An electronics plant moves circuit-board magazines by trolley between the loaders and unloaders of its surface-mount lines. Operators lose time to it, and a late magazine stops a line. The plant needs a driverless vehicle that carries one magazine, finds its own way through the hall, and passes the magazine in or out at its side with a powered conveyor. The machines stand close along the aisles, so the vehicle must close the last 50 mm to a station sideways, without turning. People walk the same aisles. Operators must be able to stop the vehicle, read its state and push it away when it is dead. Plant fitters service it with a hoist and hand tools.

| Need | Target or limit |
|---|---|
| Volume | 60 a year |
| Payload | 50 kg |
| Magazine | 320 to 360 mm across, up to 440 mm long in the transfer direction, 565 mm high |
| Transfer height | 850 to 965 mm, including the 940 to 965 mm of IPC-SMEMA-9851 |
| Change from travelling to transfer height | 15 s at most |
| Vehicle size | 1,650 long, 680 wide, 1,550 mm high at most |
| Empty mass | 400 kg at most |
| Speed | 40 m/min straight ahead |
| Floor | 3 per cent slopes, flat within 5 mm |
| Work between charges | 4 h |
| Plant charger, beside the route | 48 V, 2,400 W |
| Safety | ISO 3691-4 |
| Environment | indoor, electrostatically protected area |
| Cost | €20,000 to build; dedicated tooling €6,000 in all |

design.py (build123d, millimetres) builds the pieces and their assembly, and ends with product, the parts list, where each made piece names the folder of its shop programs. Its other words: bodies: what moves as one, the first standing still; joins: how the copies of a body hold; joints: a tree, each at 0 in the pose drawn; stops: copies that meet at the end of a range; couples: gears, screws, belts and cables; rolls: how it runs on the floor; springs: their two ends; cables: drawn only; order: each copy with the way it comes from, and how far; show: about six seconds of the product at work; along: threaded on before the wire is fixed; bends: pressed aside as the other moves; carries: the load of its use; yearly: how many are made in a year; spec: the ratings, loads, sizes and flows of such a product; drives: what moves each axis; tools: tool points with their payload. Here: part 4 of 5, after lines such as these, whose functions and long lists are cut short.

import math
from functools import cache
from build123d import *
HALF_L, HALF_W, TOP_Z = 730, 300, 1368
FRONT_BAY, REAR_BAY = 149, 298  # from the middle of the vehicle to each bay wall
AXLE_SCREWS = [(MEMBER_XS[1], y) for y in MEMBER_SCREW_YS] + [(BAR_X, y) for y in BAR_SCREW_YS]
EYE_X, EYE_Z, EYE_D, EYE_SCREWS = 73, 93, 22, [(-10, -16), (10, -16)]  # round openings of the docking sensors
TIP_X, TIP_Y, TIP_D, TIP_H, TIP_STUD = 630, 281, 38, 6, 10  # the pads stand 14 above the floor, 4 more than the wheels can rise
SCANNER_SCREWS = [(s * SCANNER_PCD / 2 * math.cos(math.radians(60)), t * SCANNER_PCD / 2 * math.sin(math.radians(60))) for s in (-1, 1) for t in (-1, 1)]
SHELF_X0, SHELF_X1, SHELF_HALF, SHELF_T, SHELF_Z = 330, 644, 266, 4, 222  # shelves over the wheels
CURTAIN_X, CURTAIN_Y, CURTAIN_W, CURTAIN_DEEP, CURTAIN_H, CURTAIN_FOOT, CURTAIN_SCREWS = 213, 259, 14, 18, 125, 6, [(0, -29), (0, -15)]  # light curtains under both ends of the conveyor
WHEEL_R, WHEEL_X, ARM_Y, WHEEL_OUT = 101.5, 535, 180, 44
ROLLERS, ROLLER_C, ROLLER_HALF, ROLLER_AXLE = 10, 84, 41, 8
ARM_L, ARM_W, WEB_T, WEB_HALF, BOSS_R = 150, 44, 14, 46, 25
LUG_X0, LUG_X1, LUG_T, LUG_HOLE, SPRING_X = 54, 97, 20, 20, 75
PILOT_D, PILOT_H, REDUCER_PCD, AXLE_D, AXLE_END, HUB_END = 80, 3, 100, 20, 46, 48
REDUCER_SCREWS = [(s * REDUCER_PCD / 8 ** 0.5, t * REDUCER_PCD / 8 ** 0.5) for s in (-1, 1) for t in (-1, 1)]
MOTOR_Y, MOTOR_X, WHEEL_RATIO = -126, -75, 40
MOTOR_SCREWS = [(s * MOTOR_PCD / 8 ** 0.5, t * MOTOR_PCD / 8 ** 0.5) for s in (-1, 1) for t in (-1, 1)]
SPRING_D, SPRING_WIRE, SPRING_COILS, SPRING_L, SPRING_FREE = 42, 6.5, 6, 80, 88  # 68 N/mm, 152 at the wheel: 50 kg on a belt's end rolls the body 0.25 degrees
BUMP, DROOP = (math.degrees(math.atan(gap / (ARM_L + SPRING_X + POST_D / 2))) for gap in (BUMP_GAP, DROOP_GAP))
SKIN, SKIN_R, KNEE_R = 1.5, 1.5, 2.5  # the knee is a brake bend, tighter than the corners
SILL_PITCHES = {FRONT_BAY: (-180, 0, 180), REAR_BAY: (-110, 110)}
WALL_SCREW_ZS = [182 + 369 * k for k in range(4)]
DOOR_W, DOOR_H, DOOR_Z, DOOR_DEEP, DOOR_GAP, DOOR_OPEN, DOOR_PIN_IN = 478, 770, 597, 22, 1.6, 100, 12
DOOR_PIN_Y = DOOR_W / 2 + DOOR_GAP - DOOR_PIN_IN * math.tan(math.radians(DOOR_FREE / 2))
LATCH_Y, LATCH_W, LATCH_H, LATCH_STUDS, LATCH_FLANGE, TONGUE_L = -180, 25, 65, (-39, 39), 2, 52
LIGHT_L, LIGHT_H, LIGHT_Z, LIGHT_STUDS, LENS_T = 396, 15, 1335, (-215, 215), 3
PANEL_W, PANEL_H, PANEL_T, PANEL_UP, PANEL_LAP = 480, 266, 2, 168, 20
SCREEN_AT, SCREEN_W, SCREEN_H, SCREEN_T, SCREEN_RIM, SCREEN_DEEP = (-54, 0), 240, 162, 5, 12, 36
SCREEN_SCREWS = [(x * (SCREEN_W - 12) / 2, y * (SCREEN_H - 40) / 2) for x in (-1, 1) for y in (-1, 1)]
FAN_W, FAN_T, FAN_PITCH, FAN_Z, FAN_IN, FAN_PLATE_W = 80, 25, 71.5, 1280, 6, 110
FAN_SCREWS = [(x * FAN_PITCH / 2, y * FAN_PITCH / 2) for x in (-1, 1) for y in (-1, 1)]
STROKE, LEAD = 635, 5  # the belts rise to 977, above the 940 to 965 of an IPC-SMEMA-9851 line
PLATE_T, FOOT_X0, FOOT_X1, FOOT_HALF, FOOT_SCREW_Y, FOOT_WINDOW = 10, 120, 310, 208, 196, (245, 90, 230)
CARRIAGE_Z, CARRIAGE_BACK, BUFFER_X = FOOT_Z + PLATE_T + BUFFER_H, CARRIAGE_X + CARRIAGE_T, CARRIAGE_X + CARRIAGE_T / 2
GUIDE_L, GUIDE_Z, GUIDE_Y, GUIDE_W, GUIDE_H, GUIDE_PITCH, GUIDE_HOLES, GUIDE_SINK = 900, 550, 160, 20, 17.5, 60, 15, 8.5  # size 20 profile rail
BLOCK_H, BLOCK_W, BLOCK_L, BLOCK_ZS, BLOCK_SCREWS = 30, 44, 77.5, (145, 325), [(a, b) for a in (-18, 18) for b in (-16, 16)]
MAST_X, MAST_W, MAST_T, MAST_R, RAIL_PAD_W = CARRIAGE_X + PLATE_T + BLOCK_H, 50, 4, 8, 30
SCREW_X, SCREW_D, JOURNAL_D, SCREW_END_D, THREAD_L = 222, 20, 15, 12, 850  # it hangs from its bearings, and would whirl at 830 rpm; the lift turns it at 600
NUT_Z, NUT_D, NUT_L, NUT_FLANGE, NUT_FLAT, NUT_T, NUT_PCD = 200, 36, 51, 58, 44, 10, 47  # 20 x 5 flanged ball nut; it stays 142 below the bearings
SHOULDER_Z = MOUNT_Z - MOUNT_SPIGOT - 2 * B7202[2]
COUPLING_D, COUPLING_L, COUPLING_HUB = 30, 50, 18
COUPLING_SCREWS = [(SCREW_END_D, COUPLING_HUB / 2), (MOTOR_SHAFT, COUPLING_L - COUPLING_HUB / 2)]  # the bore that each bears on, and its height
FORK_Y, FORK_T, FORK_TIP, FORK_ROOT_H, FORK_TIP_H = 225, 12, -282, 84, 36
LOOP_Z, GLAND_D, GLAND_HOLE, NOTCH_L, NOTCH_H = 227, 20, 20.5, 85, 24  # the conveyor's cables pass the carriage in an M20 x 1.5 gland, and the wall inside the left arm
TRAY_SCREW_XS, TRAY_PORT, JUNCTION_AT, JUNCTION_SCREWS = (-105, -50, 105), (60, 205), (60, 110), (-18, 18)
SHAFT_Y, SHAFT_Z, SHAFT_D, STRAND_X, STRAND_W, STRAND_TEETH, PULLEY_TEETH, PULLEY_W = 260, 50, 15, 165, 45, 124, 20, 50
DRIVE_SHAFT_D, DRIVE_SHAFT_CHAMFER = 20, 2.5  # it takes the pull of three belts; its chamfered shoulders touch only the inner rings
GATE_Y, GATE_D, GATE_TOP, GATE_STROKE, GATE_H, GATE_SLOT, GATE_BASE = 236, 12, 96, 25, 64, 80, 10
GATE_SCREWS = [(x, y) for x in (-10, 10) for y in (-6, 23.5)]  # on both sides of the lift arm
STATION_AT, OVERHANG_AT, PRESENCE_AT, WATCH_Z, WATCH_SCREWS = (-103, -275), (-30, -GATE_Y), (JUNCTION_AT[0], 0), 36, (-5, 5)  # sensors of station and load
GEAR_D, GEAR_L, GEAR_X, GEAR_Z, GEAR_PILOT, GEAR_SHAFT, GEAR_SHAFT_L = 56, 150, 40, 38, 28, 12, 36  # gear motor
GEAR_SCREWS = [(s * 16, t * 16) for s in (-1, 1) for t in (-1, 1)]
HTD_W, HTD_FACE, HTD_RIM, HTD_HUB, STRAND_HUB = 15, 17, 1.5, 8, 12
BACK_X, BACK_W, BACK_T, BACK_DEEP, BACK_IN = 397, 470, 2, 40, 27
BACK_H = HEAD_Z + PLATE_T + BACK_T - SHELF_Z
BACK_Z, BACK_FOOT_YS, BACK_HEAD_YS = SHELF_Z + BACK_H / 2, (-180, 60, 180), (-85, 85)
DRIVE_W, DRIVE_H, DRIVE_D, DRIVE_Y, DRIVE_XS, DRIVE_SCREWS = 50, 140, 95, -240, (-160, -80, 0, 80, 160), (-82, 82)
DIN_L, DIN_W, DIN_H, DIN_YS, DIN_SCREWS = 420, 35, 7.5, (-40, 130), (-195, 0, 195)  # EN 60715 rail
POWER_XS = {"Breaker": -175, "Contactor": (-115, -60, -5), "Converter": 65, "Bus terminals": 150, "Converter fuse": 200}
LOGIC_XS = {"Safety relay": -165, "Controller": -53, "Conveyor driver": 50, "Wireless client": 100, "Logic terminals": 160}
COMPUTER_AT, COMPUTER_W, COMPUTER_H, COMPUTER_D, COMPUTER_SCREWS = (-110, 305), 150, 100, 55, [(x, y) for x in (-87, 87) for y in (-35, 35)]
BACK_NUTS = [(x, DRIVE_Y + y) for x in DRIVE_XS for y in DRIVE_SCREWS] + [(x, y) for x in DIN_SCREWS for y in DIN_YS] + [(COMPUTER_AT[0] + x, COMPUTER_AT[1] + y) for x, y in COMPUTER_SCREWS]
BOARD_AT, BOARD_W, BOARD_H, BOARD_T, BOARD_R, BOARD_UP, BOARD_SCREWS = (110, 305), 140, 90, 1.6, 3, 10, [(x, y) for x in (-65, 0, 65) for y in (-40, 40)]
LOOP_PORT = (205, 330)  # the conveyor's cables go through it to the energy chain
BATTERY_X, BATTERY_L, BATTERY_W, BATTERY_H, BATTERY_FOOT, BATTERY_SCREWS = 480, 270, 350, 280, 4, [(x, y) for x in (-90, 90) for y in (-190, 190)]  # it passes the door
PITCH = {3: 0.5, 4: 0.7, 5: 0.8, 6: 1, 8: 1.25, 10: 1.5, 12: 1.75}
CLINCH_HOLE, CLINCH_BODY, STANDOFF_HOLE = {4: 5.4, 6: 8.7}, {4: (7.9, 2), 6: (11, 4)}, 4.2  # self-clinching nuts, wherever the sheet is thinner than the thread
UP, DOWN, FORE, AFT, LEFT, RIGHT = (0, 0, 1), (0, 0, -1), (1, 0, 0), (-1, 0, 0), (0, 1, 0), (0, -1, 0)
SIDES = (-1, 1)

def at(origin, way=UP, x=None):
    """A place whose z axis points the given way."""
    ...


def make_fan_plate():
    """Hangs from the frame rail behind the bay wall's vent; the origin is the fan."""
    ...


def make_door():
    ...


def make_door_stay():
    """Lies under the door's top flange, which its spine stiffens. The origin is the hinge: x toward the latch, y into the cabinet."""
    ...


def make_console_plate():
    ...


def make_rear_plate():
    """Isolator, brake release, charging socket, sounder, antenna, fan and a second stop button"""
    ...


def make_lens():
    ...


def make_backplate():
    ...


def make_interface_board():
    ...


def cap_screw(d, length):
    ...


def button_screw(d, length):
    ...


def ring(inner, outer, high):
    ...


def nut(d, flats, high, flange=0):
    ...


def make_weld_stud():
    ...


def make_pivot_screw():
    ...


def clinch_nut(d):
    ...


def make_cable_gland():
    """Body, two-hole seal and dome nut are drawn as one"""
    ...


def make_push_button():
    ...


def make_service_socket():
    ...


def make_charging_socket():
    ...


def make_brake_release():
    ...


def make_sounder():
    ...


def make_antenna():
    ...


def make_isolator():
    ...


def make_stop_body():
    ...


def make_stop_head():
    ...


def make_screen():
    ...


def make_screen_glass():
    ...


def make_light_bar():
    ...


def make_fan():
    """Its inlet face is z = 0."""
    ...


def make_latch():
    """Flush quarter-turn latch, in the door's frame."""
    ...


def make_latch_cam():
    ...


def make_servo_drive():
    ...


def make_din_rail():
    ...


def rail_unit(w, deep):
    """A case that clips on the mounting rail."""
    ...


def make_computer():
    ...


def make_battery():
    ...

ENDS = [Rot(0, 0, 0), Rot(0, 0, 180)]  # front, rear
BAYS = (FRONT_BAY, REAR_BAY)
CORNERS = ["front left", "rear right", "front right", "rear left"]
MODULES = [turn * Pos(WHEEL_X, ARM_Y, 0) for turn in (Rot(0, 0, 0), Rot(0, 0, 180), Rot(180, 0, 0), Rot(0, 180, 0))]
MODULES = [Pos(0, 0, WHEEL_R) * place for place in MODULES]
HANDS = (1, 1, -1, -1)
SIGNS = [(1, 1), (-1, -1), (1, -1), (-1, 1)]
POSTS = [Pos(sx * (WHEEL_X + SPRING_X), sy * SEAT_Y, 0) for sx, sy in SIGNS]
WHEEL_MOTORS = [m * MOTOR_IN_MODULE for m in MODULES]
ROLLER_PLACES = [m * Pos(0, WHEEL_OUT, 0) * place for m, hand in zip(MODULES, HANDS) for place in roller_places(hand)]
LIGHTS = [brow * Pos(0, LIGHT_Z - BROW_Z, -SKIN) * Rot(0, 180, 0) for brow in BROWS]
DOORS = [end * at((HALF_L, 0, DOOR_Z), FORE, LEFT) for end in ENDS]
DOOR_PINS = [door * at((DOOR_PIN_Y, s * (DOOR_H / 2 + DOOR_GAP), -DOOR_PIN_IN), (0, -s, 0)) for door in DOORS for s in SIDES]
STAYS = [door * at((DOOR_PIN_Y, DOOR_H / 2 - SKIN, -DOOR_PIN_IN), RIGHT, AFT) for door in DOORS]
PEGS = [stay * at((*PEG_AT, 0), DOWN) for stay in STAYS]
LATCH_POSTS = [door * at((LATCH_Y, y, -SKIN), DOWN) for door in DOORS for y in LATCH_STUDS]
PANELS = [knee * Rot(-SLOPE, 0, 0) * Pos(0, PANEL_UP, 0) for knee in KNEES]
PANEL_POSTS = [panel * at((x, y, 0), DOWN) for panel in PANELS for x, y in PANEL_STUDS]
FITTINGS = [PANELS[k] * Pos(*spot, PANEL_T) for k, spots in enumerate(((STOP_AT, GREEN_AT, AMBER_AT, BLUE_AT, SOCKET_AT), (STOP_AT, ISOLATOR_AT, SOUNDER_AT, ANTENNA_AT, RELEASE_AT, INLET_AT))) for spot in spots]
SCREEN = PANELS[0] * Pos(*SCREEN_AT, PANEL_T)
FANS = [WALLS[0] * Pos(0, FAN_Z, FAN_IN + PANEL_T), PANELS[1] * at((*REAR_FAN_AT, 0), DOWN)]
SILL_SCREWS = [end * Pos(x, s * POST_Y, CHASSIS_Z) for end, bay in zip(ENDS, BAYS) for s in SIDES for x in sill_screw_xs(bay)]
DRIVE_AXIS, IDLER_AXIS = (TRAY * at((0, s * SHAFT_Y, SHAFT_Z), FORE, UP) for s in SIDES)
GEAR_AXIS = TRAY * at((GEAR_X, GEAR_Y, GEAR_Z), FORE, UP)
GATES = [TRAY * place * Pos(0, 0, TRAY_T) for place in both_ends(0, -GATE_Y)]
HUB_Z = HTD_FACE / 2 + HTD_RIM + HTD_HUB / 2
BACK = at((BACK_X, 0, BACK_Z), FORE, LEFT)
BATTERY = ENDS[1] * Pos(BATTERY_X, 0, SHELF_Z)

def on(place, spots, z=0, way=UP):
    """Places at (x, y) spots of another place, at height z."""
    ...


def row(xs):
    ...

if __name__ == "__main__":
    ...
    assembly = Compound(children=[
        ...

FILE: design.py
        *[door * make_door() for door in DOORS],  # Door
        *[pin * make_pivot_screw() for pin in DOOR_PINS],  # Pivot screw
        *[pin * ring(6.4, 12, DOOR_GAP) for pin in DOOR_PINS[::2]],  # Door washer
        *[stay * make_door_stay() for stay in STAYS],  # Door stay
        *[peg * ring(6.4, 12, 1.6) for peg in PEGS],  # Stay washer
        *[peg * Pos(0, 0, 1.6) * cap_screw(6, 8) for peg in PEGS],  # Stay screw
        *[door * Pos(LATCH_Y, 0, 0) * make_latch() for door in DOORS],  # Latch
        *[door * Pos(LATCH_Y, 0, 0) * make_latch_cam() for door in DOORS],  # Latch cam
        *[place * make_weld_stud() for place in LATCH_POSTS],  # Latch stud
        *[place * Pos(0, 0, LATCH_FLANGE) * nut(4, 7, 4.5, 10) for place in LATCH_POSTS],  # Latch nut
        *[light * make_lens() for light in LIGHTS],  # Lens

        *[light * Pos(0, 0, LENS_T) * make_light_bar() for light in LIGHTS],  # Light bar
        *[place * make_weld_stud() for light in LIGHTS for place in on(light, row(LIGHT_STUDS))],  # Light stud
        *[place * nut(4, 7, 4.5, 10) for light in LIGHTS for place in on(light, row(LIGHT_STUDS), LENS_T + 3)],  # Light nut
        PANELS[0] * make_console_plate(),  # Console plate-1
        PANELS[1] * make_rear_plate(),  # Rear plate-1
        *[place * make_weld_stud() for place in PANEL_POSTS],  # Plate stud
        *[place * Pos(0, 0, SKIN) * nut(4, 7, 4.5, 10) for place in PANEL_POSTS],  # Plate nut
        SCREEN * make_screen(),  # Touchscreen-1
        SCREEN * make_screen_glass(),  # Touchscreen glass-1
        *[place * cap_screw(3, 6) for place in on(SCREEN, SCREEN_SCREWS, -PANEL_T, DOWN)],  # Screen screw
        *[FITTINGS[k] * make_stop_body() for k in (0, 5)],  # Stop button
        *[FITTINGS[k] * make_stop_head() for k in (0, 5)],  # Stop button head
        FITTINGS[1] * make_push_button(),  # Green button-1
        FITTINGS[2] * make_push_button(),  # Amber button-1
        FITTINGS[3] * make_push_button(),  # Blue button-1
        FITTINGS[4] * make_service_socket(),  # Service socket-1
        FITTINGS[6] * make_isolator(),  # Isolator-1
        FITTINGS[7] * make_sounder(),  # Sounder-1
        FITTINGS[8] * make_antenna(),  # Antenna-1
        FITTINGS[9] * make_brake_release(),  # Brake release-1
        FITTINGS[10] * make_charging_socket(),  # Charging socket-1
        *[place * at((0, 0, -PANEL_T), DOWN) * nut(22, 26, 4) for place in FITTINGS],  # Panel nut
        *[fan * make_fan() for fan in FANS],  # Fan
        FANS[0] * Pos(0, 0, -PANEL_T) * make_fan_plate(),  # Fan plate-1
        *[place * button_screw(4, 10) for fan in FANS for place in on(fan, FAN_SCREWS, -PANEL_T, DOWN)],  # Fan screw

        BACK * make_backplate(),  # Backplate-1
        *[place * clinch_nut(4) for place in on(BACK, BACK_NUTS, -BACK_T, DOWN)],  # Backplate nut
        *[place * make_cable_gland() for place in (BACK * Pos(*LOOP_PORT, 0), at((CARRIAGE_BACK, FORK_Y, LOOP_Z), FORE, UP))],  # Cable gland
        BACK * at((*LOOP_PORT, -BACK_T), DOWN) * nut(GLAND_D, 26, 6),  # Gland nut-1
        *[Pos(BACK_X - BACK_IN, y, z) * cap_screw(6, 12) for ys, z in ((BACK_FOOT_YS, SHELF_Z + BACK_T), (BACK_HEAD_YS, SHELF_Z + BACK_H)) for y in ys],  # Backplate screw
        *[BACK * Pos(x, DRIVE_Y, 0) * make_servo_drive() for x in DRIVE_XS],  # Servo drive
        *[BACK * Pos(x, DRIVE_Y + y, 3) * cap_screw(4, 8) for x in DRIVE_XS for y in DRIVE_SCREWS],  # Drive screw
        *[BACK * Pos(0, y, 0) * make_din_rail() for y in DIN_YS],  # Mounting rail
        *[BACK * Pos(x, y, 1) * button_screw(4, 6) for y in DIN_YS for x in DIN_SCREWS],  # Mounting rail screw
        BACK * Pos(POWER_XS["Breaker"], DIN_YS[0], 0) * rail_unit(54, 78),  # Breaker-1
        *[BACK * Pos(x, DIN_YS[0], 0) * rail_unit(45, 92) for x in POWER_XS["Contactor"]],  # Contactor
        BACK * Pos(POWER_XS["Converter"], DIN_YS[0], 0) * rail_unit(70, 120),  # Converter-1
        BACK * Pos(POWER_XS["Bus terminals"], DIN_YS[0], 0) * rail_unit(80, 64),  # Bus terminals-1
        BACK * Pos(POWER_XS["Converter fuse"], DIN_YS[0], 0) * rail_unit(18, 64),  # Converter fuse-1
        BACK * Pos(LOGIC_XS["Safety relay"], DIN_YS[1], 0) * rail_unit(90, 114),  # Safety relay-1
        BACK * Pos(LOGIC_XS["Controller"], DIN_YS[1], 0) * rail_unit(130, 82),  # Controller-1
        BACK * Pos(LOGIC_XS["Conveyor driver"], DIN_YS[1], 0) * rail_unit(45, 80),  # Conveyor driver-1
        BACK * Pos(LOGIC_XS["Wireless client"], DIN_YS[1], 0) * rail_unit(35, 100),  # Wireless client-1
        BACK * Pos(LOGIC_XS["Logic terminals"], DIN_YS[1], 0) * rail_unit(62, 64),  # Logic terminals-1
        BACK * Pos(*COMPUTER_AT, 0) * make_computer(),  # Navigation computer-1
        *[place * cap_screw(4, 8) for place in on(BACK * Pos(*COMPUTER_AT, 0), COMPUTER_SCREWS, 3)],  # Computer screw
        BACK * Pos(*BOARD_AT, BOARD_UP) * make_interface_board(),  # Interface board-1
        *[place * ring(3, STANDOFF_HOLE, BACK_T + BOARD_UP) for place in on(BACK * Pos(*BOARD_AT, 0), BOARD_SCREWS, -BACK_T)],  # Standoff
        *[place * cap_screw(3, 6) for place in on(BACK * Pos(*BOARD_AT, 0), BOARD_SCREWS, BOARD_UP + BOARD_T)],  # Board screw
        BATTERY * make_battery(),  # Battery-1
        *[place * cap_screw(6, 14) for place in on(BATTERY, BATTERY_SCREWS, BATTERY_FOOT)],  # Battery screw
    ])


# ---------------------------------------------------------------- the product
def copies(name, count, first=1):
    return [f"{name}-{k}" for k in range(first, first + count)]


def share(name, count, k):
    """The copies of a piece that belong to the k-th wheel, end or side, counted from 0."""
    return copies(name, count, k * count + 1)


def spot(place, x=0, y=0, z=0):
    return [round(v, 3) for v in (place * Pos(x, y, z)).position]


def toward(place, way=UP):
    return [round(b - a, 4) for a, b in zip(place.position, (place * Pos(*way)).position)]


def made(name, material, finish):
    return {name: {"folder": name.lower().replace(" ", "_"), "material": material, "finish": finish}}


def unit(name, material, finish, grams, threads=(), **more):
    return {"bought": name, "material": material, "finish": finish, "grams": grams, **({"threads": list(threads)} if threads else {}), **more}


def thread(d, start, end, male=False, pitch=None):
    return {"male": male, "d": d, "pitch": pitch or PITCH[d], "from": list(start), "to": list(end)}


def holes(d, spots, z0, z1):
    return [thread(d, (x, y, z0), (x, y, z1)) for x, y in spots]


def hub_thread(d, hub_d, z):
    return [thread(5, (0, hub_d / 2, z), (0, d / 2, z))]


def put(names, way=None, travel=40, **more):
    return {"put": [names] if isinstance(names, str) else list(names), **({"from": list(way), "travel": travel} if way else {}), **more}


def group(name, *steps):
    return {"group": name, "steps": list(steps)}


def joined(how, one, others):
    return [[one, other, how] for other in others]


STEEL, SHEET, ALLOY, SHAFT_STEEL, FREE = "mild steel S235", "steel DC01", "aluminium 6061-T6", "steel C45", "free-cutting steel 11SMnPb30"
ORANGE, DARK, BLACK, WHITE, ZINC = "#ff7a24 paint", "#4c4c4c paint", "#232323 paint", "#eeeeee paint", "zinc steel"
WHEEL = "mecanum wheel 203 x 80 with 10 antistatic polyurethane rollers on sealed bearings, 200 kg, bore 20 with keyway"
SERVO = "servo motor 48 V 400 W, 60 mm flange, 1.27 N m, 3000 rpm, with 24 V spring brake and absolute encoder"
REDUCER = "right-angle planetary reducer 40:1, flange 90, 110 N m peak, output in two taper roller bearings for 3.2 kN and 190 N m of tilt, shaft 20 with key, input sleeve 14 with keyway"
RAIL = "profile rail and carriages 20, standard, 900 long, 17.8 kN"
BALL_SCREW = "ball screw and nut 20 x 5, thread 850 long, 15.2 kN"
THRUST = "sealed angular contact ball bearing 7202 B, 15 x 35 x 11, one of a preloaded pair back to back, 8.8 kN"
GEAR_MOTOR = "brushless planetary gear motor 56 mm, 24 V 60 W, 50:1, 60 rpm, 7.5 N m, with Hall sensors"
GATE = "electric stopper: gear motor and screw actuator 24 V 12 W, stroke 25, 150 N, 20 mm/s, guided rod, spring return, with end switch"
STOP = "emergency stop button 22 mm, 40 mm mushroom head on a red collar, twist release, 2 NC"
LATCH, TOUCH = "flush quarter-turn latch 25 x 65, tongue 52, adjustable grip", "touchscreen panel 10 inch, 24 V 8 W"
NECK = [thread(22, (0, 0, 0), (0, 0, -14), True, 1.5)]
STUD = unit("weld stud M4 x 12, ISO 13918 PT", "steel", "copper", 1.3, [thread(4, (0, 0, 0.8), (0, 0, 12), True)])
FLANGE_NUT = unit("serrated flange nut M4", "steel", ZINC, 1.2, holes(4, [(0, 0)], 0, 4.5))

PIECES = {}
for material, finish, names in (
        (STEEL, DARK, ("Floor", "Right rail", "Left rail", "Cross member", "Recess wall", "End cap", "End deck", "End bar", "Axle plate", "Pillar", "Short pillar", "Carriage plate", "Lift arm", "Chain post")),
        (STEEL, BLACK, ("Shelf", "Mast foot", "Upright", "Mast head", "Rail pad", "Wall stay", "Seat plate", "Seat cheek")),
        (STEEL, ZINC, ("Keeper", "Wheel washer", "Guide seat", "Motor angle")),
        (STEEL, "blackened steel", ("Swing arm",)),
        (STEEL, ORANGE, ("Frame post", "Lifting block", "Frame rail", "Wall rib", "Front sill", "Rear sill", "Door rail", "Door stay")),
        (STEEL, WHITE, ("Tray",)),
        (SHEET, ORANGE, ("Fascia", "Brow", "Front side", "Rear side", "Seam strip", "Front roof", "Rear roof", "Soffit", "Front bay wall", "Rear bay wall", "Door", "Strike", "Fan plate")),
        (SHEET, DARK, ("Duct cover",)),
        (SHEET, BLACK, ("Chain trough",)),
        (SHEET, "#3a3a3a paint", ("Console plate", "Rear plate")),
        (SHEET, "#5a5a5c paint", ("Centre cover",)),
        (SHAFT_STEEL, "blackened steel", ("Pivot pin", "Drive shaft", "Idler shaft")),
        (FREE, ZINC, ("Spring post", "Spring cap", "Screw housing", "Idler sleeve", "Idler spacer")),
        (ALLOY, "aluminium", ("Edge carrier", "Nut bracket", "Motor mount", "Front cheek", "Rear cheek", "Idler")),
        ("galvanised steel DX51D", ZINC, ("Backplate",)),
        ("stainless steel 304", "stainless steel", ("Side guide",)),
        ("spring steel", "blackened steel", ("Spring",)),
        ("acetal (POM)", "white plastic", ("Belt bed",)),
        ("acetal (POM)", "black plastic", ("Charging plate", "Contact sleeve")),
        ("acrylic", "#55704a plastic", ("Lens",)),
        ("copper", "silver", ("Charging contact",)),
        ("FR4", "green plastic", ("Interface board",))):
    for name in names:
        PIECES.update(made(name, material, finish))
for size, names in {
        "ISO4762 M3x6": ("Scanner screw", "Screen screw", "Board screw"), "ISO4762 M3x20": ("Limit screw",),
        "ISO4762 M4x8": ("Inertial screw", "Drive screw", "Computer screw"), "ISO4762 M4x10": ("Gear motor screw",),
        "ISO4762 M5x12": ("Keeper screw",), "ISO4762 M5x16": ("Motor screw", "Lift motor screw", "Rail screw", "Block screw"), "ISO4762 M5x35": ("Take-up screw",),
        "ISO4762 M6x8": ("Stay screw",), "ISO4762 M6x12": ("Backplate screw", "Sill screw", "Angle screw"), "ISO4762 M6x14": ("Battery screw",),
        "ISO4762 M6x16": ("Reducer screw", "Tray screw"), "ISO4762 M6x20": ("Bracket screw", "Nut screw"), "ISO4762 M6x30": ("Housing screw",),
        "ISO4762 M8x20": ("Seat screw",), "ISO4762 M8x25": ("Wheel screw", "Mast screw"), "ISO4762 M10x180": ("Spring screw",),
        "ISO7380 M3x6": ("Curtain screw",), "ISO7380 M3x10": ("Docking screw", "Sensor screw"), "ISO7380 M4x6": ("Mounting rail screw", "Duct screw"), "ISO7380 M4x8": ("Cover screw", "Wall stay screw"),
        "ISO7380 M4x10": ("Fan screw", "Charging screw", "Gate screw"), "ISO7380 M4x12": ("Wall screw", "Cheek screw", "Junction screw"), "ISO7380 M5x8": ("Guide screw",), "ISO7380 M6x30": ("Bed screw",),
        "ISO10642 M4x10": ("Carrier screw", "Chain screw"), "ISO10642 M5x16": ("Shelf screw",), "ISO10642 M8x20": ("Axle screw",),
        "ISO4026 M5x8": ("Set screw",), "ISO4026 M12x12": ("Roof plug",), "ISO4032 M8": ("Contact nut",), "ISO2338 6x12": ("Sill dowel",),
        "NYLON M6": ("Door washer",), "ISO7089 M6": ("Stay washer",), "ISO7089 M8": ("Contact washer",), "STANDOFF M3x12": ("Standoff",),
        "CLINCH M4": ("Backplate nut", "Cover nut", "Chain nut"), "CLINCH M6": ("Shelf nut", "Sill nut", "Tip pad nut", "Angle nut"),
        "BEARING 6001": ("Conveyor bearing inner", "Conveyor bearing outer")}.items():
    PIECES.update({name: {"bought": size} for name in names})
for name in ("Docking screw", "Wall screw", "Wall stay screw"):
    PIECES[name]["finish"] = "blackened steel"
PIECES.update({
    "Right-hand wheel": unit(WHEEL, "steel", "blackened steel", 2200), "Left-hand wheel": unit(WHEEL, "steel", "blackened steel", 2200),
    "Roller": unit(WHEEL, "polyurethane", "#2a2a2a plastic", 130),
    "Servo motor": unit(SERVO, "aluminium", "black paint", 1650), "Servo shaft": unit(SERVO, "steel", "bright steel", 85),
    "Reducer": unit(REDUCER, "aluminium", "#2c2c2e paint", 3000, [thread(6, (x, -WEB_T, z), (x, -WEB_T - 10, z)) for x, z in REDUCER_SCREWS]
                    + [thread(5, (MOTOR_X, MOTOR_Y + y, z), (MOTOR_X + 12, MOTOR_Y + y, z)) for y, z in MOTOR_SCREWS]),
    "Reducer output": unit(REDUCER, "steel", "bright steel", 650, holes(8, [(0, 0)], AXLE_END, AXLE_END - 22)), "Reducer input": unit(REDUCER, "steel", "bright steel", 170),
    "Bush": unit("flanged composite bush 20 x 23 x 16.5, flange 30", "bronze", "bronze", 16),
    "Guide rail": unit(RAIL, "bearing steel", "ground steel", 1990), "Guide block": unit(RAIL, "bearing steel", "ground steel", 300, holes(5, BLOCK_SCREWS, BLOCK_H, BLOCK_H - 7)),
    "Ball screw": unit(BALL_SCREW, "bearing steel", "bright steel", 1980, [thread(SCREW_D, (0, 0, 0), (0, 0, -THREAD_L), True, LEAD), thread(JOURNAL_D, (0, 0, 20), (0, 0, 32), True, 1)]),
    "Ball nut": unit(BALL_SCREW, "bearing steel", "grey steel", 338, [thread(SCREW_D, (0, 0, -NUT_T), (0, 0, NUT_L - NUT_T), False, LEAD)]),
    "Lock nut": unit("self-locking slotted bearing nut M15 x 1", "steel", "blackened steel", 17, [thread(JOURNAL_D, (0, 0, 0), (0, 0, 8), False, 1)]),
    "Head bearing inner": unit(THRUST, "bearing steel", "ground steel", 16), "Head bearing outer": unit(THRUST, "bearing steel", "ground steel", 29),
    "Coupling": unit("backlash-free jaw coupling 30 x 50, 12 N m, bores 12 and 14 with keyways", "aluminium 6061", "aluminium", 70, [hub for d, z in COUPLING_SCREWS for hub in hub_thread(d, COUPLING_D, z)]),
    "Chain end": unit("end link of an energy chain 24 x 15, bend radius 38, 860 long, with strain relief", "PA6", "black plastic", 5),
    "Buffer": unit("rubber buffer 20 x 25 with M6 stud", "rubber", "black rubber", 16, [thread(6, (0, 0, 0), (0, 0, -PLATE_T), True)]),
    "Top buffer": unit("rubber buffer 20 x 20 with M6 stud", "rubber", "black rubber", 14, [thread(6, (0, 0, 0), (0, 0, -PLATE_T), True)]),
    "Tip pad": unit("rubber foot 38 x 6 with a moulded-in M6 x 10 stud", "rubber", "black rubber", 14, [thread(6, (0, 0, 0), (0, 0, -TIP_STUD), True)]),
    "Shaft pulley": unit("timing pulley HTD 5M, 24 teeth, 15 mm belt, bore 20, keyway", "aluminium 6061", "aluminium", 46, hub_thread(DRIVE_SHAFT_D, 32, -HUB_Z)),
    "Gear motor pulley": unit("timing pulley HTD 5M, 24 teeth, 15 mm belt, bore 12, keyway, hub 30", "aluminium 6061", "aluminium", 59, hub_thread(GEAR_SHAFT, 30, -HUB_Z)),
    "Strand pulley": unit("timing pulley T10, 20 teeth, 50 wide, bore 20, keyway", "aluminium 6061", "aluminium", 346, hub_thread(DRIVE_SHAFT_D, 34, -(PULLEY_W + STRAND_HUB) / 2)),
    "Gear belt": unit("timing belt HTD 5M, 15 wide, endless, 360 long, 72 teeth", "rubber", "black rubber", 20, flexible=True),
    "Conveyor belt": unit("antistatic polyurethane timing belt T10, nylon-faced teeth, 45 wide, endless, 1240 long, 124 teeth", "TPU", "#f0f0f0 plastic", 270, flexible=True),
    "Long key": unit("parallel key DIN 6885 A 6 x 6 x 40", "steel C45", "bright steel", 10.9), "Short key": unit("parallel key DIN 6885 A 6 x 6 x 20", "steel C45", "bright steel", 5.3),
    "Gear motor": unit(GEAR_MOTOR, "steel", "black paint", 1500, holes(4, GEAR_SCREWS, 0, -10)), "Gear motor shaft": unit(GEAR_MOTOR, "steel", "bright steel", 60),
    "Gate actuator": unit(GATE, "aluminium", "black paint", 260, holes(4, GATE_SCREWS, 0, GATE_BASE - 1)), "Gate pin": unit(GATE, "steel", "white plastic", 45),
    "Scanner": unit("laser scanner 270 deg, obstacle field to 3 m, contour data to 25 m for navigation, 24 V 4 W, with M3 inserts", "PC", "#d8402e plastic", 190, holes(3, SCANNER_SCREWS, 0, 3.6)),
    "Safety edge": unit("safety edge 26 x 20, 570 long, with 8k2 end resistor", "rubber EPDM", "#484848 rubber", 200),
    "Light curtain": unit("safety light curtain, sender or receiver, field 120, resolution 14, 24 V 2 W", "aluminium", "black paint", 70, holes(3, CURTAIN_SCREWS, 0, CURTAIN_FOOT)),
    "Docking sensor": unit("photoelectric docking sensor with optical link, 24 V 1 W", "ABS", "black plastic", 50, holes(3, EYE_SCREWS, 0, -8)),
    "Station sensor": unit("diffuse photoelectric sensor, side view, 24 V 0.5 W", "ABS", "grey plastic", 16, holes(3, row(WATCH_SCREWS), 0, 9)),
    **{name: unit("diffuse photoelectric sensor, end view, 24 V 0.5 W", "ABS", "black plastic", 22, holes(3, row(WATCH_SCREWS), 0, 9)) for name in ("Overhang sensor", "Presence sensor")},
    "Limit switch": unit("inductive safety proximity switch, 24 V, range 4 mm", "PBT-GF30", "yellow plastic", 40),
    "Inertial sensor": unit("inertial sensor, 24 V 1 W, CAN", "aluminium", "black paint", 110),
    "Junction box": unit("junction box with 8 sockets and M4 inserts", "PA6", "black plastic", 140, holes(4, row(JUNCTION_SCREWS), 0, 11)),
    **{name: unit("open cable grommet 16 in a 22 hole, 3 mm wall", "rubber", "black rubber", 2.5) for name in ("Wall grommet", "Tray grommet")},
    "Shelf grommet": unit("rubber grommet strip for 4 mm plate, 354 long", "rubber", "black rubber", 8),
    "Cable gland": unit("cable gland M20 x 1.5 with an insert for two 6 mm cables", "PA6", "grey plastic", 13, [thread(GLAND_D, (0, 0, 0), (0, 0, -8), True, 1.5)]),
    "Gland nut": unit("hex lock nut M20 x 1.5", "PA6", "grey plastic", 2, [thread(GLAND_D, (0, 0, 0), (0, 0, 6), False, 1.5)]),
    "Cable lug": unit("angled crimp cable lug 16 mm2, M8", "copper", "copper", 10),
    "Wall nut": unit("steel rivet nut M4 x 11 with flat head, for a 6 hole", "steel", ZINC, 1.4, holes(4, [(0, 0)], -5.5, -10)),
    "Slot brush": unit("self-adhesive antistatic strip brush, bristles 10, 804 long", "PA6", "black plastic", 35, flexible=True),
    "Antenna": unit("flat wireless antenna, 2.4 and 5 GHz, for a 22 mm hole", "PC", "black plastic", 40, NECK),
    "Lead bush": unit("push-in cable bush 5.5 in an 8.5 hole", "rubber", "black rubber", 0.5),
    "Edge plug": unit("oval blanking plug for a 9 x 34 slot", "PA6", "#2c2c2c plastic", 1),
    "Pivot screw": unit("shoulder screw 6 x 6, M5", "steel", "blackened steel", 5, [thread(5, (0, 0, 0), (0, 0, -9.5), True)]),
    "Latch": unit(LATCH, "zinc", "#3c1c10 paint", 130), "Latch cam": unit(LATCH, "steel", "#3c1c10 paint", 35),
    "Latch stud": STUD, "Light stud": STUD, "Plate stud": STUD, "Latch nut": FLANGE_NUT, "Light nut": FLANGE_NUT, "Plate nut": FLANGE_NUT,
    "Light bar": unit("LED status light bar, red and green, 24 V 5 W", "aluminium", "aluminium", 150),
    "Touchscreen": unit(TOUCH, "ABS", "#808080 plastic", 850, holes(3, SCREEN_SCREWS, 0, SCREEN_T - 0.5)), "Touchscreen glass": unit(TOUCH, "PC", "#303030 plastic", 90),
    "Stop button": unit(STOP, "PA6", "red plastic", 42, NECK), "Stop button head": unit(STOP, "PA6", "red plastic", 14),
    **{f"{name} button": unit(f"push button 22 mm, momentary, {name.lower()}, lit 24 V", "PA6", f"{colour} plastic", 30, NECK)
       for name, colour in (("Green", "#14e878"), ("Amber", "#ff8a10"), ("Blue", "#3ca0ff"))},
    "Service socket": unit("panel socket 22 mm, USB", "PA6", "#080808 plastic", 20, NECK),
    "Isolator": unit("battery isolator switch 22 mm, 60 V 100 A", "PA6", "red plastic", 90, NECK),
    "Brake release": unit("key switch 22 mm, 2 NO and 1 NC, 24 V 4 A", "PA6", "black plastic", 60, NECK),
    "Charging socket": unit("keyed panel socket 22 mm with cap, for a hand charger, 60 V 20 A", "PA6", "black plastic", 35, NECK),
    "Sounder": unit("panel buzzer 22 mm, 24 V 0.5 W", "PA6", "black plastic", 25, NECK),
    "Panel nut": unit("hex lock nut M22 x 1.5", "PA6", "grey plastic", 2, [thread(22, (0, 0, 0), (0, 0, 4), False, 1.5)]),
    "Fan": unit("axial fan 80 x 80 x 25, 24 V 2 W, with filter mat and M4 inserts", "PBT-GF30", "black plastic", 90, holes(4, FAN_SCREWS, 0, FAN_T)),
    "Servo drive": unit("servo drive 48 V, 15 A, 35 A peak, CANopen, 24 V input for logic and brake, brake output and release input, safe stop, safely limited speed and safe torque off", "aluminium", "#30343a paint", 600),
    "Mounting rail": unit("mounting rail 35 x 7.5 EN 60715, 420 long", "steel", ZINC, 140),
    "Breaker": unit("DC circuit breaker, 2 poles, 60 V 63 A", "PA6", "white plastic", 330),
    "Contactor": unit("DC contactor, 2 poles, 60 V 80 A, coil 24 V, with precharge resistor", "PA6", "grey plastic", 400),
    "Converter": unit("DC-DC converter 48 V to 24 V, 15 A", "aluminium", "aluminium", 900),
    "Bus terminals": unit("distribution terminals 48 V, 80 A, with five slow fuses 15 A", "PA6", "#b03020 plastic", 220),
    "Converter fuse": unit("rail fuse holder with fuse 10 x 38, 60 V 10 A", "PA6", "white plastic", 70),
    "Logic terminals": unit("fused distribution terminals 24 V, 15 A", "PA6", "#2858a8 plastic", 180),
    "Safety relay": unit("configurable safety relay, twelve two-channel inputs, instant and delayed contacts 6 A, 24 V 5 W", "PA6", "yellow plastic", 480),
    "Controller": unit("programmable controller with CANopen, 24 V 10 W", "ABS", "#44505a plastic", 480),
    "Conveyor driver": unit("brushless motor driver 24 V 5 A, 10 A peak", "ABS", "black plastic", 160),
    "Wireless client": unit("wireless network client, 24 V 5 W", "ABS", "grey plastic", 250),
    "Navigation computer": unit("fanless navigation computer, 24 V 25 W", "aluminium", "black paint", 1100),
    "Battery": unit("lithium iron phosphate battery pack 48 V 60 Ah, steel case, with protection board, fuse, thermistors, keyed plugs and a fused charger input", "steel", "#25282c paint", 32000),
})

BODIES, JOINS, JOINTS, STOPS, COUPLES, DRIVES, SPRINGS, WHEELS = {"frame": []}, [], [], [], [], [], [], []
RAILS = ["Right rail-1", "Left rail-1"]

# Every screw of the running gear, the lift, the conveyor and the door pivots is set with medium thread locker.

# Chassis: MIG welded in a fixture
SILL_DOWELS = [["Sill dowel-1", "Sill dowel-4"], ["Sill dowel-2", "Sill dowel-3"]]  # in the right and the left rail
JOINS += joined("weld", "Floor-1", RAILS + copies("Pillar", 4)) + [[rail, member, "weld"] for rail in RAILS for member in copies("Cross member", 3)]
ORDER = [put(RAILS[0]), put("Floor-1", LEFT, 60), put(copies("Cross member", 3), LEFT, 60), put(RAILS[1], LEFT), put(copies("Pillar", 4), UP)]
for e, end in enumerate(ENDS):
    n = e + 1
    JOINS += joined("weld", f"Recess wall-{n}", [*RAILS, f"End cap-{n}", f"End bar-{n}"]) + joined("weld", f"End bar-{n}", share("Short pillar", 2, e))
    JOINS += [[f"End deck-{n}", f"End cap-{n}", "weld"], [f"Safety edge-{n}", f"Edge carrier-{n}", "snap"], [f"Lead bush-{n}", f"End cap-{n}", "press"]]
    ORDER += [put(f"Recess wall-{n}", toward(end, FORE)), put(f"End bar-{n}", UP, 160), put(share("Short pillar", 2, e), UP, 120), put(f"End cap-{n}", toward(end, FORE), 100), put(f"End deck-{n}", UP, 90)]
for rail, s, names in zip(RAILS, SIDES, SILL_DOWELS):
    tips = [f"Tip pad nut-{k + 1}" for k, (sx, sy) in enumerate(SIGNS) if sy == s]
    JOINS += joined("press", rail, names + tips)
    ORDER += [put(names, UP), put(tips, path=[[0, 0, 10], [0, -30 * s, 0], [0, 0, 220]])]
ORDER += [put(share("Wall grommet", 2, e), path=[toward(end, (-20, 0, 0)), [0, 0, 200]]) for e, end in enumerate(ENDS)]
ORDER += [put(copies("Scanner", 2), UP, 120), put(copies("Scanner screw", 8), DOWN, 90), put("Inertial sensor-1", UP, 110), put(copies("Inertial screw", 2), UP, 110),
          put("Charging plate-1", LEFT), put(copies("Charging screw", 4), LEFT), put(copies("Charging contact", 2), LEFT, 50),
          *[put(copies(name, 2), path=[[0, -60, 0], [0, 0, 200]]) for name in ("Contact sleeve", "Cable lug", "Contact washer", "Contact nut")]]
for e, end in enumerate(ENDS):
    ORDER += [put(f"Edge carrier-{e + 1}", toward(end, FORE)), put(share("Carrier screw", 4, e), toward(end, FORE)), put(f"Safety edge-{e + 1}", toward(end, FORE)),
              put(f"Lead bush-{e + 1}", path=[toward(end, (-20, 0, 0)), [0, 0, -60]]), put(share("Docking sensor", 2, e), path=[toward(end, (0, 30, 0)), [0, 0, 80]]), put(share("Docking screw", 4, e), toward(end, RIGHT))]
for k, which in enumerate(("right", "left")):
    ORDER += [group(f"{which} duct", put(f"Duct cover-{k + 1}"), put(share("Light curtain", 2, k), UP), put(share("Curtain screw", 4, k), DOWN)),
              put(f"@{which} duct", UP, 120), put(share("Duct screw", 2, k), UP, 120)]

# Wheel modules: two on each axle plate, which goes in and comes out from below
AXLE_STEPS = [[], []]
for k, (corner, m, (sx, sy)) in enumerate(zip(CORNERS, MODULES, SIGNS)):
    n, out, back = k + 1, (0, sy, 0), (-sx, 0, 0)
    arm, wheel, rotor = f"{corner} arm", f"{corner} wheel", f"{corner} rotor"
    hub = f"{'Right' if HANDS[k] > 0 else 'Left'}-hand wheel-{k % 2 + 1}"
    rollers, cheeks, bushes = share("Roller", ROLLERS, k), share("Seat cheek", 2, k), share("Bush", 2, k)
    BODIES[arm] = [f"Swing arm-{n}", f"Reducer-{n}", f"Servo motor-{n}", *bushes, *share("Reducer screw", 4, k), *share("Motor screw", 4, k)]
    BODIES[wheel] = [hub, f"Reducer output-{n}", f"Wheel washer-{n}", f"Wheel screw-{n}"]
    BODIES[rotor] = [f"Servo shaft-{n}", f"Reducer input-{n}"]
    JOINS += joined("weld", f"Seat plate-{n}", cheeks) + joined("press", f"Swing arm-{n}", bushes)
    JOINS.append([f"Reducer input-{n}", f"Servo shaft-{n}", "press"])  # a keyed clamping collar inside the reducer, tightened through its side
    JOINTS += [{"name": f"{corner} swing", "type": "hinge", "on": "frame", "moves": arm, "at": spot(m, -ARM_L, -ARM_W / 2), "axis": [0, -sx, 0], "range": [-DROOP, BUMP]},
               {"name": wheel, "type": "hinge", "on": arm, "moves": wheel, "at": spot(m, 0, WHEEL_OUT), "axis": LEFT},
               {"name": rotor, "type": "hinge", "on": arm, "moves": rotor, "at": spot(WHEEL_MOTORS[k]), "axis": toward(WHEEL_MOTORS[k])}]
    for i, roller in enumerate(rollers):
        name, place = f"{corner} roller {i + 1}", ROLLER_PLACES[k * ROLLERS + i]
        BODIES[name] = [roller]
        JOINTS.append({"name": name, "type": "hinge", "on": wheel, "moves": name, "at": spot(place), "axis": toward(place)})
    STOPS += [{"joint": f"{corner} swing", "at": -DROOP, "between": [f"Swing arm-{n}", f"Spring post-{n}"]}, {"joint": f"{corner} swing", "at": BUMP, "between": [f"Swing arm-{n}", f"Spring cap-{n}"]}]
    COUPLES.append({"follows": rotor, "drive": wheel, "ratio": WHEEL_RATIO, "between": [f"Reducer input-{n}", f"Reducer output-{n}"], "unit": True})
    DRIVES.append({"joint": wheel, "by": [f"Servo motor-{n}", f"Servo shaft-{n}"], "rated": 45, "peak": 110, "speed": 450, "brake": True})
    SPRINGS.append({"copy": f"Spring-{n}", "from": [arm, spot(POSTS[k], z=WHEEL_R + LUG_T / 2)], "to": ["frame", spot(POSTS[k], z=WHEEL_R + LUG_T / 2 + SPRING_L)]})
    WHEELS.append([wheel, *rollers])
    ORDER += [group(f"{corner} swing arm", put(f"Swing arm-{n}"), put(bushes[0], out), put(bushes[1], (0, -sy, 0)),
                    put([f"Reducer-{n}", f"Reducer output-{n}", f"Reducer input-{n}"], (0, -sy, 0), 110), put(share("Reducer screw", 4, k), out),
                    put([f"Servo motor-{n}", f"Servo shaft-{n}"], back, 120), put(share("Motor screw", 4, k), back, 150),
                    put([hub, *rollers], out, 60), put(f"Wheel washer-{n}", out), put(f"Wheel screw-{n}", out, 70)),
              group(f"{corner} module", put(f"Seat plate-{n}"), put(cheeks, UP), put(f"@{corner} swing arm", UP, 130), put(f"Pivot pin-{n}", out, 100),
                    put(f"Keeper-{n}", path=[[0, 0, -4], [0, 30 * sy, 0]]), put(share("Keeper screw", 2, k), out))]
    AXLE_STEPS[k % 2] += [put(f"Spring post-{n}", UP, 200), put(f"@{corner} module", UP, 240), put(share("Seat screw", 4, k), UP, 200),
                          put(f"Spring-{n}", UP, 120), put(f"Spring cap-{n}", UP, 120), put(f"Spring screw-{n}", UP, 200)]
for e, (which, nuts) in enumerate((("front", copies("Shelf nut", 3)), ("rear", copies("Shelf nut", 4, 4)))):
    JOINS += joined("press", f"Shelf-{e + 1}", nuts)
    ORDER += [group(f"{which} axle", put(f"Axle plate-{e + 1}"), *AXLE_STEPS[e]), put(f"@{which} axle", DOWN, 220), put(share("Axle screw", len(AXLE_SCREWS), e), DOWN),
              group(f"{which} shelf", put(f"Shelf-{e + 1}"), put(nuts, DOWN)), put(f"@{which} shelf", UP), put(share("Shelf screw", 4, e), UP)]
ORDER += [put(copies("Shelf grommet", 3), UP), put(copies("Tip pad", 4), DOWN)]

# Lift
JOINS += [[f"Upright-{n}", other, "weld"] for n in (1, 2) for other in ("Mast foot-1", "Mast head-1", f"Rail pad-{n}")] + joined("weld", "Mast foot-1", copies("Wall stay", 2))
JOINS += joined("weld", "Carriage plate-1", [*copies("Lift arm", 2), "Chain post-1"]) + [["Chain trough-1", "Upright-2", "weld"]] + joined("press", "Chain trough-1", copies("Chain nut", 2))
BODIES["lift screw"] = ["Ball screw-1", *copies("Head bearing inner", 2), "Lock nut-1", "Coupling-1", *copies("Set screw", 2), "Servo shaft-5"]
BODIES["carriage"] = ["Carriage plate-1", *copies("Lift arm", 2), "Chain post-1", "Chain end-1", *copies("Chain screw", 2), *copies("Guide block", 4), *copies("Block screw", 16), "Nut bracket-1", *copies("Bracket screw", 4), "Ball nut-1", *copies("Nut screw", 6),
                      "Tray-1", *copies("Tray screw", 6), "Front cheek-1", "Rear cheek-1", *copies("Cheek screw", 8), *copies("Belt bed", 2), *copies("Bed screw", 8),
                      *copies("Guide seat", 4), *copies("Side guide", 2), *copies("Guide screw", 4),
                      "Idler shaft-1", *copies("Idler sleeve", 2), *copies("Idler spacer", 2), *copies("Conveyor bearing outer", 2), *copies("Conveyor bearing inner", 4, 3), *copies("Take-up screw", 2),
                      *copies("Conveyor belt", 2), "Motor angle-1", *copies("Angle screw", 2), "Gear motor-1", *copies("Gear motor screw", 4), "Gear belt-1",
                      *copies("Gate actuator", 2), *copies("Gate screw", 8), *copies("Station sensor", 2), *copies("Overhang sensor", 2), "Presence sensor-1", *copies("Sensor screw", 10),
                      "Junction box-1", *copies("Junction screw", 2), "Centre cover-1", *copies("Cover screw", 4), *copies("Cover nut", 4), *copies("Angle nut", 2), "Tray grommet-1", "Cable gland-2"]
JOINTS += [{"name": "lift", "type": "slide", "on": "frame", "moves": "carriage", "at": [MAST_X - BLOCK_H / 2, 0, sum(BLOCK_ZS) / 2], "axis": UP, "range": [0, STROKE]},
           {"name": "lift screw", "type": "hinge", "on": "frame", "moves": "lift screw", "at": [SCREW_X, 0, SHOULDER_Z], "axis": UP}]
STOPS += [{"joint": "lift", "at": 0, "between": ["Carriage plate-1", "Buffer-1"]}, {"joint": "lift", "at": STROKE, "between": ["Carriage plate-1", "Top buffer-1"]}]
COUPLES.append({"follows": "lift screw", "drive": "lift", "ratio": -360 / LEAD, "between": ["Ball screw-1", "Ball nut-1"], "unit": True})
# The motor and its brake are keyed to the screw. 1.27 N m on a 5 mm lead at 90 % gives 1,430 N; the load of 840 N turns the screw back with 0.6 N m. The drive's current is held to 2,000 N.
DRIVES.append({"joint": "lift", "by": ["Servo motor-5", "Servo shaft-5"], "rated": 1400, "peak": 2000, "speed": 50, "brake": True})
ORDER += [group("lift screw", put(["Ball screw-1", "Ball nut-1"]), put("Nut bracket-1", UP, 900), put(copies("Nut screw", 6), DOWN, 70)),
          group("carriage", put("Carriage plate-1"), put(copies("Lift arm", 2), AFT), put("Chain post-1", FORE), put("Cable gland-2", FORE), put("Chain end-1", FORE), put(copies("Chain screw", 2), FORE)),
          group("chain trough", put("Chain trough-1"), put(copies("Chain nut", 2), FORE)),
          group("mast", put("Mast foot-1"), put(copies("Upright", 2), UP), put(copies("Rail pad", 2), AFT), put(copies("Wall stay", 2), AFT), put("Mast head-1", UP), put("@chain trough", LEFT),
                put("Chain end-2", AFT, 50), put(copies("Chain screw", 2, 3), AFT, 50),
                put(copies("Buffer", 2), UP), put(copies("Top buffer", 2), DOWN), put(copies("Guide rail", 2), AFT, 60), put(copies("Rail screw", 2 * GUIDE_HOLES), AFT, 60),
                put(["Guide block-1", "Guide block-3"], UP, 950), put(["Guide block-2", "Guide block-4"], UP, 770),
                put("@carriage", path=[[-3, 0, 0], [0, 0, 80], [-120, 0, 0]]), put(copies("Block screw", 16), AFT),
                put("@lift screw", path=[[0, 0, -50], [220, 0, 0]]), put(copies("Bracket screw", 4), AFT),  # they are tightened with the carriage run up, where the bearings centre the nut
                put("Screw housing-1", UP, 70), put(["Head bearing inner-1", "Head bearing outer-1"], UP, 70), put(["Head bearing inner-2", "Head bearing outer-2"], UP, 70), put("Lock nut-1", UP, 50),
                put("Coupling-1", UP), put("Set screw-1", LEFT, 60), put("Motor mount-1", UP, 80), put(copies("Housing screw", 4), UP, 100),
                put(["Servo motor-5", "Servo shaft-5"], UP, 50), put(copies("Lift motor screw", 4), UP, 150), put("Set screw-2", LEFT, 60),
                put(copies("Limit switch", 2), RIGHT), put(copies("Limit screw", 4), RIGHT)),
          put("@mast", UP, 300), put(copies("Mast screw", 4), UP, 60)]

# Electrics
RAIL_UNITS = [["Breaker-1", *copies("Contactor", 3), "Converter-1", "Bus terminals-1", "Converter fuse-1"], [f"{name}-1" for name in LOGIC_XS]]
for k, names in enumerate(RAIL_UNITS):
    JOINS += [[name, f"Mounting rail-{k + 1}", "snap"] for name in names]
JOINS += joined("press", "Backplate-1", copies("Backplate nut", len(BACK_NUTS)) + copies("Standoff", 6))
ORDER += [group("backplate", put("Backplate-1"), put(copies("Backplate nut", len(BACK_NUTS)), AFT, 60), put(copies("Standoff", 6), AFT, 60), put("Cable gland-1", FORE), put("Gland nut-1", AFT, 60),
                put(copies("Servo drive", 5), FORE), put(copies("Drive screw", 10), FORE, 110), put(copies("Mounting rail", 2), FORE),
                put(copies("Mounting rail screw", 6), FORE), *[put(name, FORE) for names in RAIL_UNITS for name in names], put("Navigation computer-1", FORE), put(copies("Computer screw", 4), FORE, 80),
                put("Interface board-1", FORE), put(copies("Board screw", 6), FORE)),
          put("@backplate", path=[[60, 0, 0], [0, 0, 900]]), put(copies("Backplate screw", 3), path=[[0, 0, 30], [-30, 0, 0], [0, 600, 0]]), put(copies("Backplate screw", 2, 4), UP),
          put("Battery-1", UP, 100), put(copies("Battery screw", 4), UP, 280)]

# Cabinets: the long seams are spot welded to their strips, filled and sanded; those of roof and knee are TIG welded and ground, the frames stitch welded
JOINS += [["Touchscreen glass-1", "Touchscreen-1", "glue"], ["Fan plate-1", "Frame rail-1", "weld"], *joined("glue", "Front bay wall-1", copies("Slot brush", 4)), *joined("weld", "Front bay wall-1", copies("Wall rib", 2))]

for e, (which, end) in enumerate(zip(("Front", "Rear"), ENDS)):
    n, out, inward, normal, behind = e + 1, toward(end, FORE), toward(end, AFT), toward(PANELS[e]), toward(PANELS[e], DOWN)
    sides, posts, sills, door, latch = copies(f"{which} side", 2), share("Frame post", 2, e), copies(f"{which} sill", 2), f"{which.lower()} door", f"{which.lower()} latch"
    plate, fittings = (("Console plate-1", ["Green button-1", "Amber button-1", "Blue button-1", "Service socket-1"]), ("Rear plate-1", ["Isolator-1", "Sounder-1", "Antenna-1", "Brake release-1", "Charging socket-1"]))[e]
    strips, blocks, pitches = share("Seam strip", 2, e), share("Lifting block", 2, e), len(SILL_PITCHES[BAYS[e]])
    sill_nuts = copies("Sill nut", 2 * pitches, 2 * e * len(SILL_PITCHES[FRONT_BAY]) + 1)
    JOINS += joined("weld", f"Fascia-{n}", [*strips, f"Brow-{n}", f"Soffit-{n}", f"Strike-{n}", *share("Door rail", 2, e)]) + joined("weld", f"{which} roof-1", [*sides, f"Brow-{n}"])
    JOINS += joined("weld", f"Frame rail-{n}", blocks) + joined("weld", f"Brow-{n}", strips) + [[post, block, "weld"] for post, block in zip(posts, blocks)]
    JOINS += [[side, other, "weld"] for side, *others in zip(sides, posts, sills, strips) for other in others] + [[name, sills[i // pitches], "press"] for i, name in enumerate(sill_nuts)]
    JOINS += joined("weld", f"Brow-{n}", share("Light stud", 2, e)) + joined("weld", f"Door-{n}", [f"Door stay-{n}", *share("Latch stud", 2, e)]) + joined("weld", plate, share("Plate stud", 6, e))
    JOINS += [[plug, f"Brow-{n}" if i % 4 == 3 else f"Fascia-{n}", "snap"] for i, plug in enumerate(share("Edge plug", 8, e))]
    JOINS += [[name, posts[i // len(WALL_SCREW_ZS)], "crimp"] for i, name in enumerate(share("Wall nut", 8, e))]
    BODIES[door] = [f"Door-{n}", f"Door stay-{n}", f"Stay washer-{n}", f"Stay screw-{n}", f"Latch-{n}", *share("Latch stud", 2, e), *share("Latch nut", 2, e)]
    BODIES[latch], BODIES[f"{which.lower()} stop"] = [f"Latch cam-{n}"], [f"Stop button head-{n}"]
    JOINTS += [{"name": door, "type": "hinge", "on": "frame", "moves": door, "at": spot(DOORS[e], DOOR_PIN_Y, 0, -DOOR_PIN_IN), "axis": UP, "range": [0, DOOR_OPEN],
                "after": {latch: 90}, "holds_by": [f"Latch cam-{n}", f"Strike-{n}"]},
               {"name": latch, "type": "hinge", "on": door, "moves": latch, "at": spot(DOORS[e], LATCH_Y), "axis": out, "range": [0, 90], "holds_by": [f"Latch-{n}", f"Latch cam-{n}"]},
               {"name": f"{which.lower()} stop", "type": "slide", "on": "frame", "moves": f"{which.lower()} stop", "at": spot(FITTINGS[5 * e]), "axis": behind, "range": [0, 5],
                "holds_by": [f"Stop button-{n}", f"Stop button head-{n}"]}]
    STOPS += [{"joint": door, "at": 0, "between": [f"Door-{n}", f"Strike-{n}"]}, {"joint": door, "at": DOOR_OPEN, "between": [f"Stay screw-{n}", f"Door rail-{2 * n}"]}]
    own = [put("Fan-2", behind), put(share("Fan screw", 4, 1), normal)] if e else [put(["Touchscreen-1", "Touchscreen glass-1"], normal, 60), put(copies("Screen screw", 4), behind, 50)]
    fan = [] if e else [put("Fan plate-1", AFT), put("Fan-1", FORE, 60), put(share("Fan screw", 4, 0), AFT)]
    hinge = {"at": spot(STAYS[e]), "axis": UP, "angle": 70}
    ORDER += [group(f"{door} leaf", put(f"Door-{n}"), put(share("Latch stud", 2, e), inward), put(f"Door stay-{n}", inward)),
              group(f"{which.lower()} panel", put(plate), put(share("Plate stud", 6, e), behind), *own, put(fittings, normal, 70), put([f"Stop button-{n}", f"Stop button head-{n}"], normal, 70),
                    put(copies("Panel nut", len(fittings) + 1, 5 * e + 1), behind, 70)),
              group(f"{which.lower()} cabinet", put(f"Fascia-{n}"), put(f"Brow-{n}", UP), put(share("Light stud", 2, e), inward), put(share("Door rail", 2, e), inward), put(f"Strike-{n}", inward),
                    put(f"Soffit-{n}", DOWN), put(strips, inward), put(sides, inward), put(sills, DOWN, 60), put(posts, inward, 60), put(blocks, UP), put(f"Frame rail-{n}", inward, 60),
                    put(f"{which} roof-1", UP), *fan, put(share("Roof plug", 2, e), UP),
                    *[put(sill_nuts[k * pitches:(k + 1) * pitches], path=[[0, 0, 10], toward(end, (0, -40 * s, 0)), [0, 0, -60]]) for k, s in enumerate(SIDES)],
                    put(share("Wall nut", 8, e), inward), put(share("Edge plug", 8, e), out), put(f"Lens-{n}", inward), put(f"Light bar-{n}", inward), put(share("Light nut", 2, e), inward),
                    put(f"@{which.lower()} panel", normal, 80), put(share("Plate nut", 6, e), behind), put(f"Door washer-{n}", out),
                    put(f"@{door} leaf", path=[toward(end, (0, -15, 0)), toward(end, (200, 0, 0))], turn=hinge), put(f"Pivot screw-{2 * e + 1}", UP), put(f"Pivot screw-{2 * e + 2}", DOWN),
                    put(f"Stay washer-{n}", UP, 20), put(f"Stay screw-{n}", UP, 20),
                    put([f"Latch-{n}", f"Latch cam-{n}"], inward, 600), put(share("Latch nut", 2, e), inward, 600)),
              put(f"@{which.lower()} cabinet", UP, 1000)]
ORDER += [put(copies("Sill screw", len(SILL_SCREWS)), DOWN, 130), group("front wall", put("Front bay wall-1"), put(copies("Wall rib", 2), FORE))]
ORDER += [put("Rear bay wall-1", UP, TOP_Z), put(share("Wall screw", 8, 1), FORE),
          put("@front wall", path=[[0, 0, 135], [-25, 0, 0], [0, 0, TOP_Z]]), put(share("Wall screw", 8, 0) + copies("Wall stay screw", 2), AFT), put(copies("Slot brush", 4), AFT)]

# Conveyor
CHEEKS = ("Rear cheek-1", "Front cheek-1")
BODIES["drive shaft"] = ["Drive shaft-1", *copies("Long key", 2), "Short key-1", *copies("Strand pulley", 2), "Shaft pulley-1", *copies("Set screw", 3, 4), *copies("Conveyor bearing inner", 2)]
BODIES["gear rotor"] = ["Gear motor shaft-1", "Gear motor pulley-1", "Set screw-3"]
JOINS += joined("press", "Drive shaft-1", copies("Conveyor bearing inner", 2)) + joined("press", "Tray-1", copies("Angle nut", 2)) + joined("press", "Centre cover-1", copies("Cover nut", 4))
JOINTS += [{"name": "conveyor", "type": "hinge", "on": "carriage", "moves": "drive shaft", "at": spot(DRIVE_AXIS), "axis": FORE},
           {"name": "gear rotor", "type": "hinge", "on": "carriage", "moves": "gear rotor", "at": spot(GEAR_AXIS), "axis": FORE}]
COUPLES.append({"follows": "gear rotor", "drive": "conveyor", "ratio": 1, "between": ["Gear motor pulley-1", "Shaft pulley-1"], "belt": "Gear belt-1"})
DRIVES.append({"joint": "conveyor", "by": ["Gear motor-1", "Gear motor shaft-1"], "rated": 7.2, "peak": 12, "speed": 360, "brake": False})
IDLER_STEPS = []
for k, (which, s) in enumerate(zip(("rear", "front"), SIDES)):
    n, idler, gate, out = k + 1, f"{which} idler", ("right gate", "left gate")[k], (s, 0, 0)
    seats = [[f"Conveyor bearing {part}-{3 + 2 * k + i}" for part in ("inner", "outer")] for i in range(2)]
    BODIES[idler], BODIES[gate] = [f"Idler-{n}", *[outer for inner, outer in seats]], [f"Gate pin-{n}"]
    JOINS += joined("press", f"Idler-{n}", [outer for inner, outer in seats])
    JOINTS += [{"name": idler, "type": "hinge", "on": "carriage", "moves": idler, "at": spot(IDLER_AXIS, z=s * STRAND_X), "axis": FORE},
               {"name": gate, "type": "slide", "on": "carriage", "moves": gate, "at": spot(GATES[k], z=GATE_H), "axis": DOWN, "range": [0, GATE_STROKE]}]
    COUPLES.append({"follows": idler, "drive": "conveyor", "between": [f"Idler-{n}", f"Strand pulley-{n}"], "belt": f"Conveyor belt-{n}"})
    # The actuator draws the pin down; its own spring raises it and holds it up without power
    DRIVES.append({"joint": gate, "by": [f"Gate actuator-{n}", f"Gate pin-{n}"], "rated": 150, "peak": 150, "speed": 20, "brake": False})
    ORDER += [group(idler, put(f"Idler-{n}"), put(seats[0], AFT), put(f"Idler spacer-{n}", FORE, 60), put(seats[1], FORE)),
              group(f"{which} strand", put(CHEEKS[k]), put(f"Belt bed-{n}", (-s, 0, 0)), put(share("Guide seat", 2, k), out), put(share("Bed screw", 4, k), out, 50))]
    IDLER_STEPS += [put(f"@{idler}", out, 90), put(f"Idler sleeve-{n}", out)]
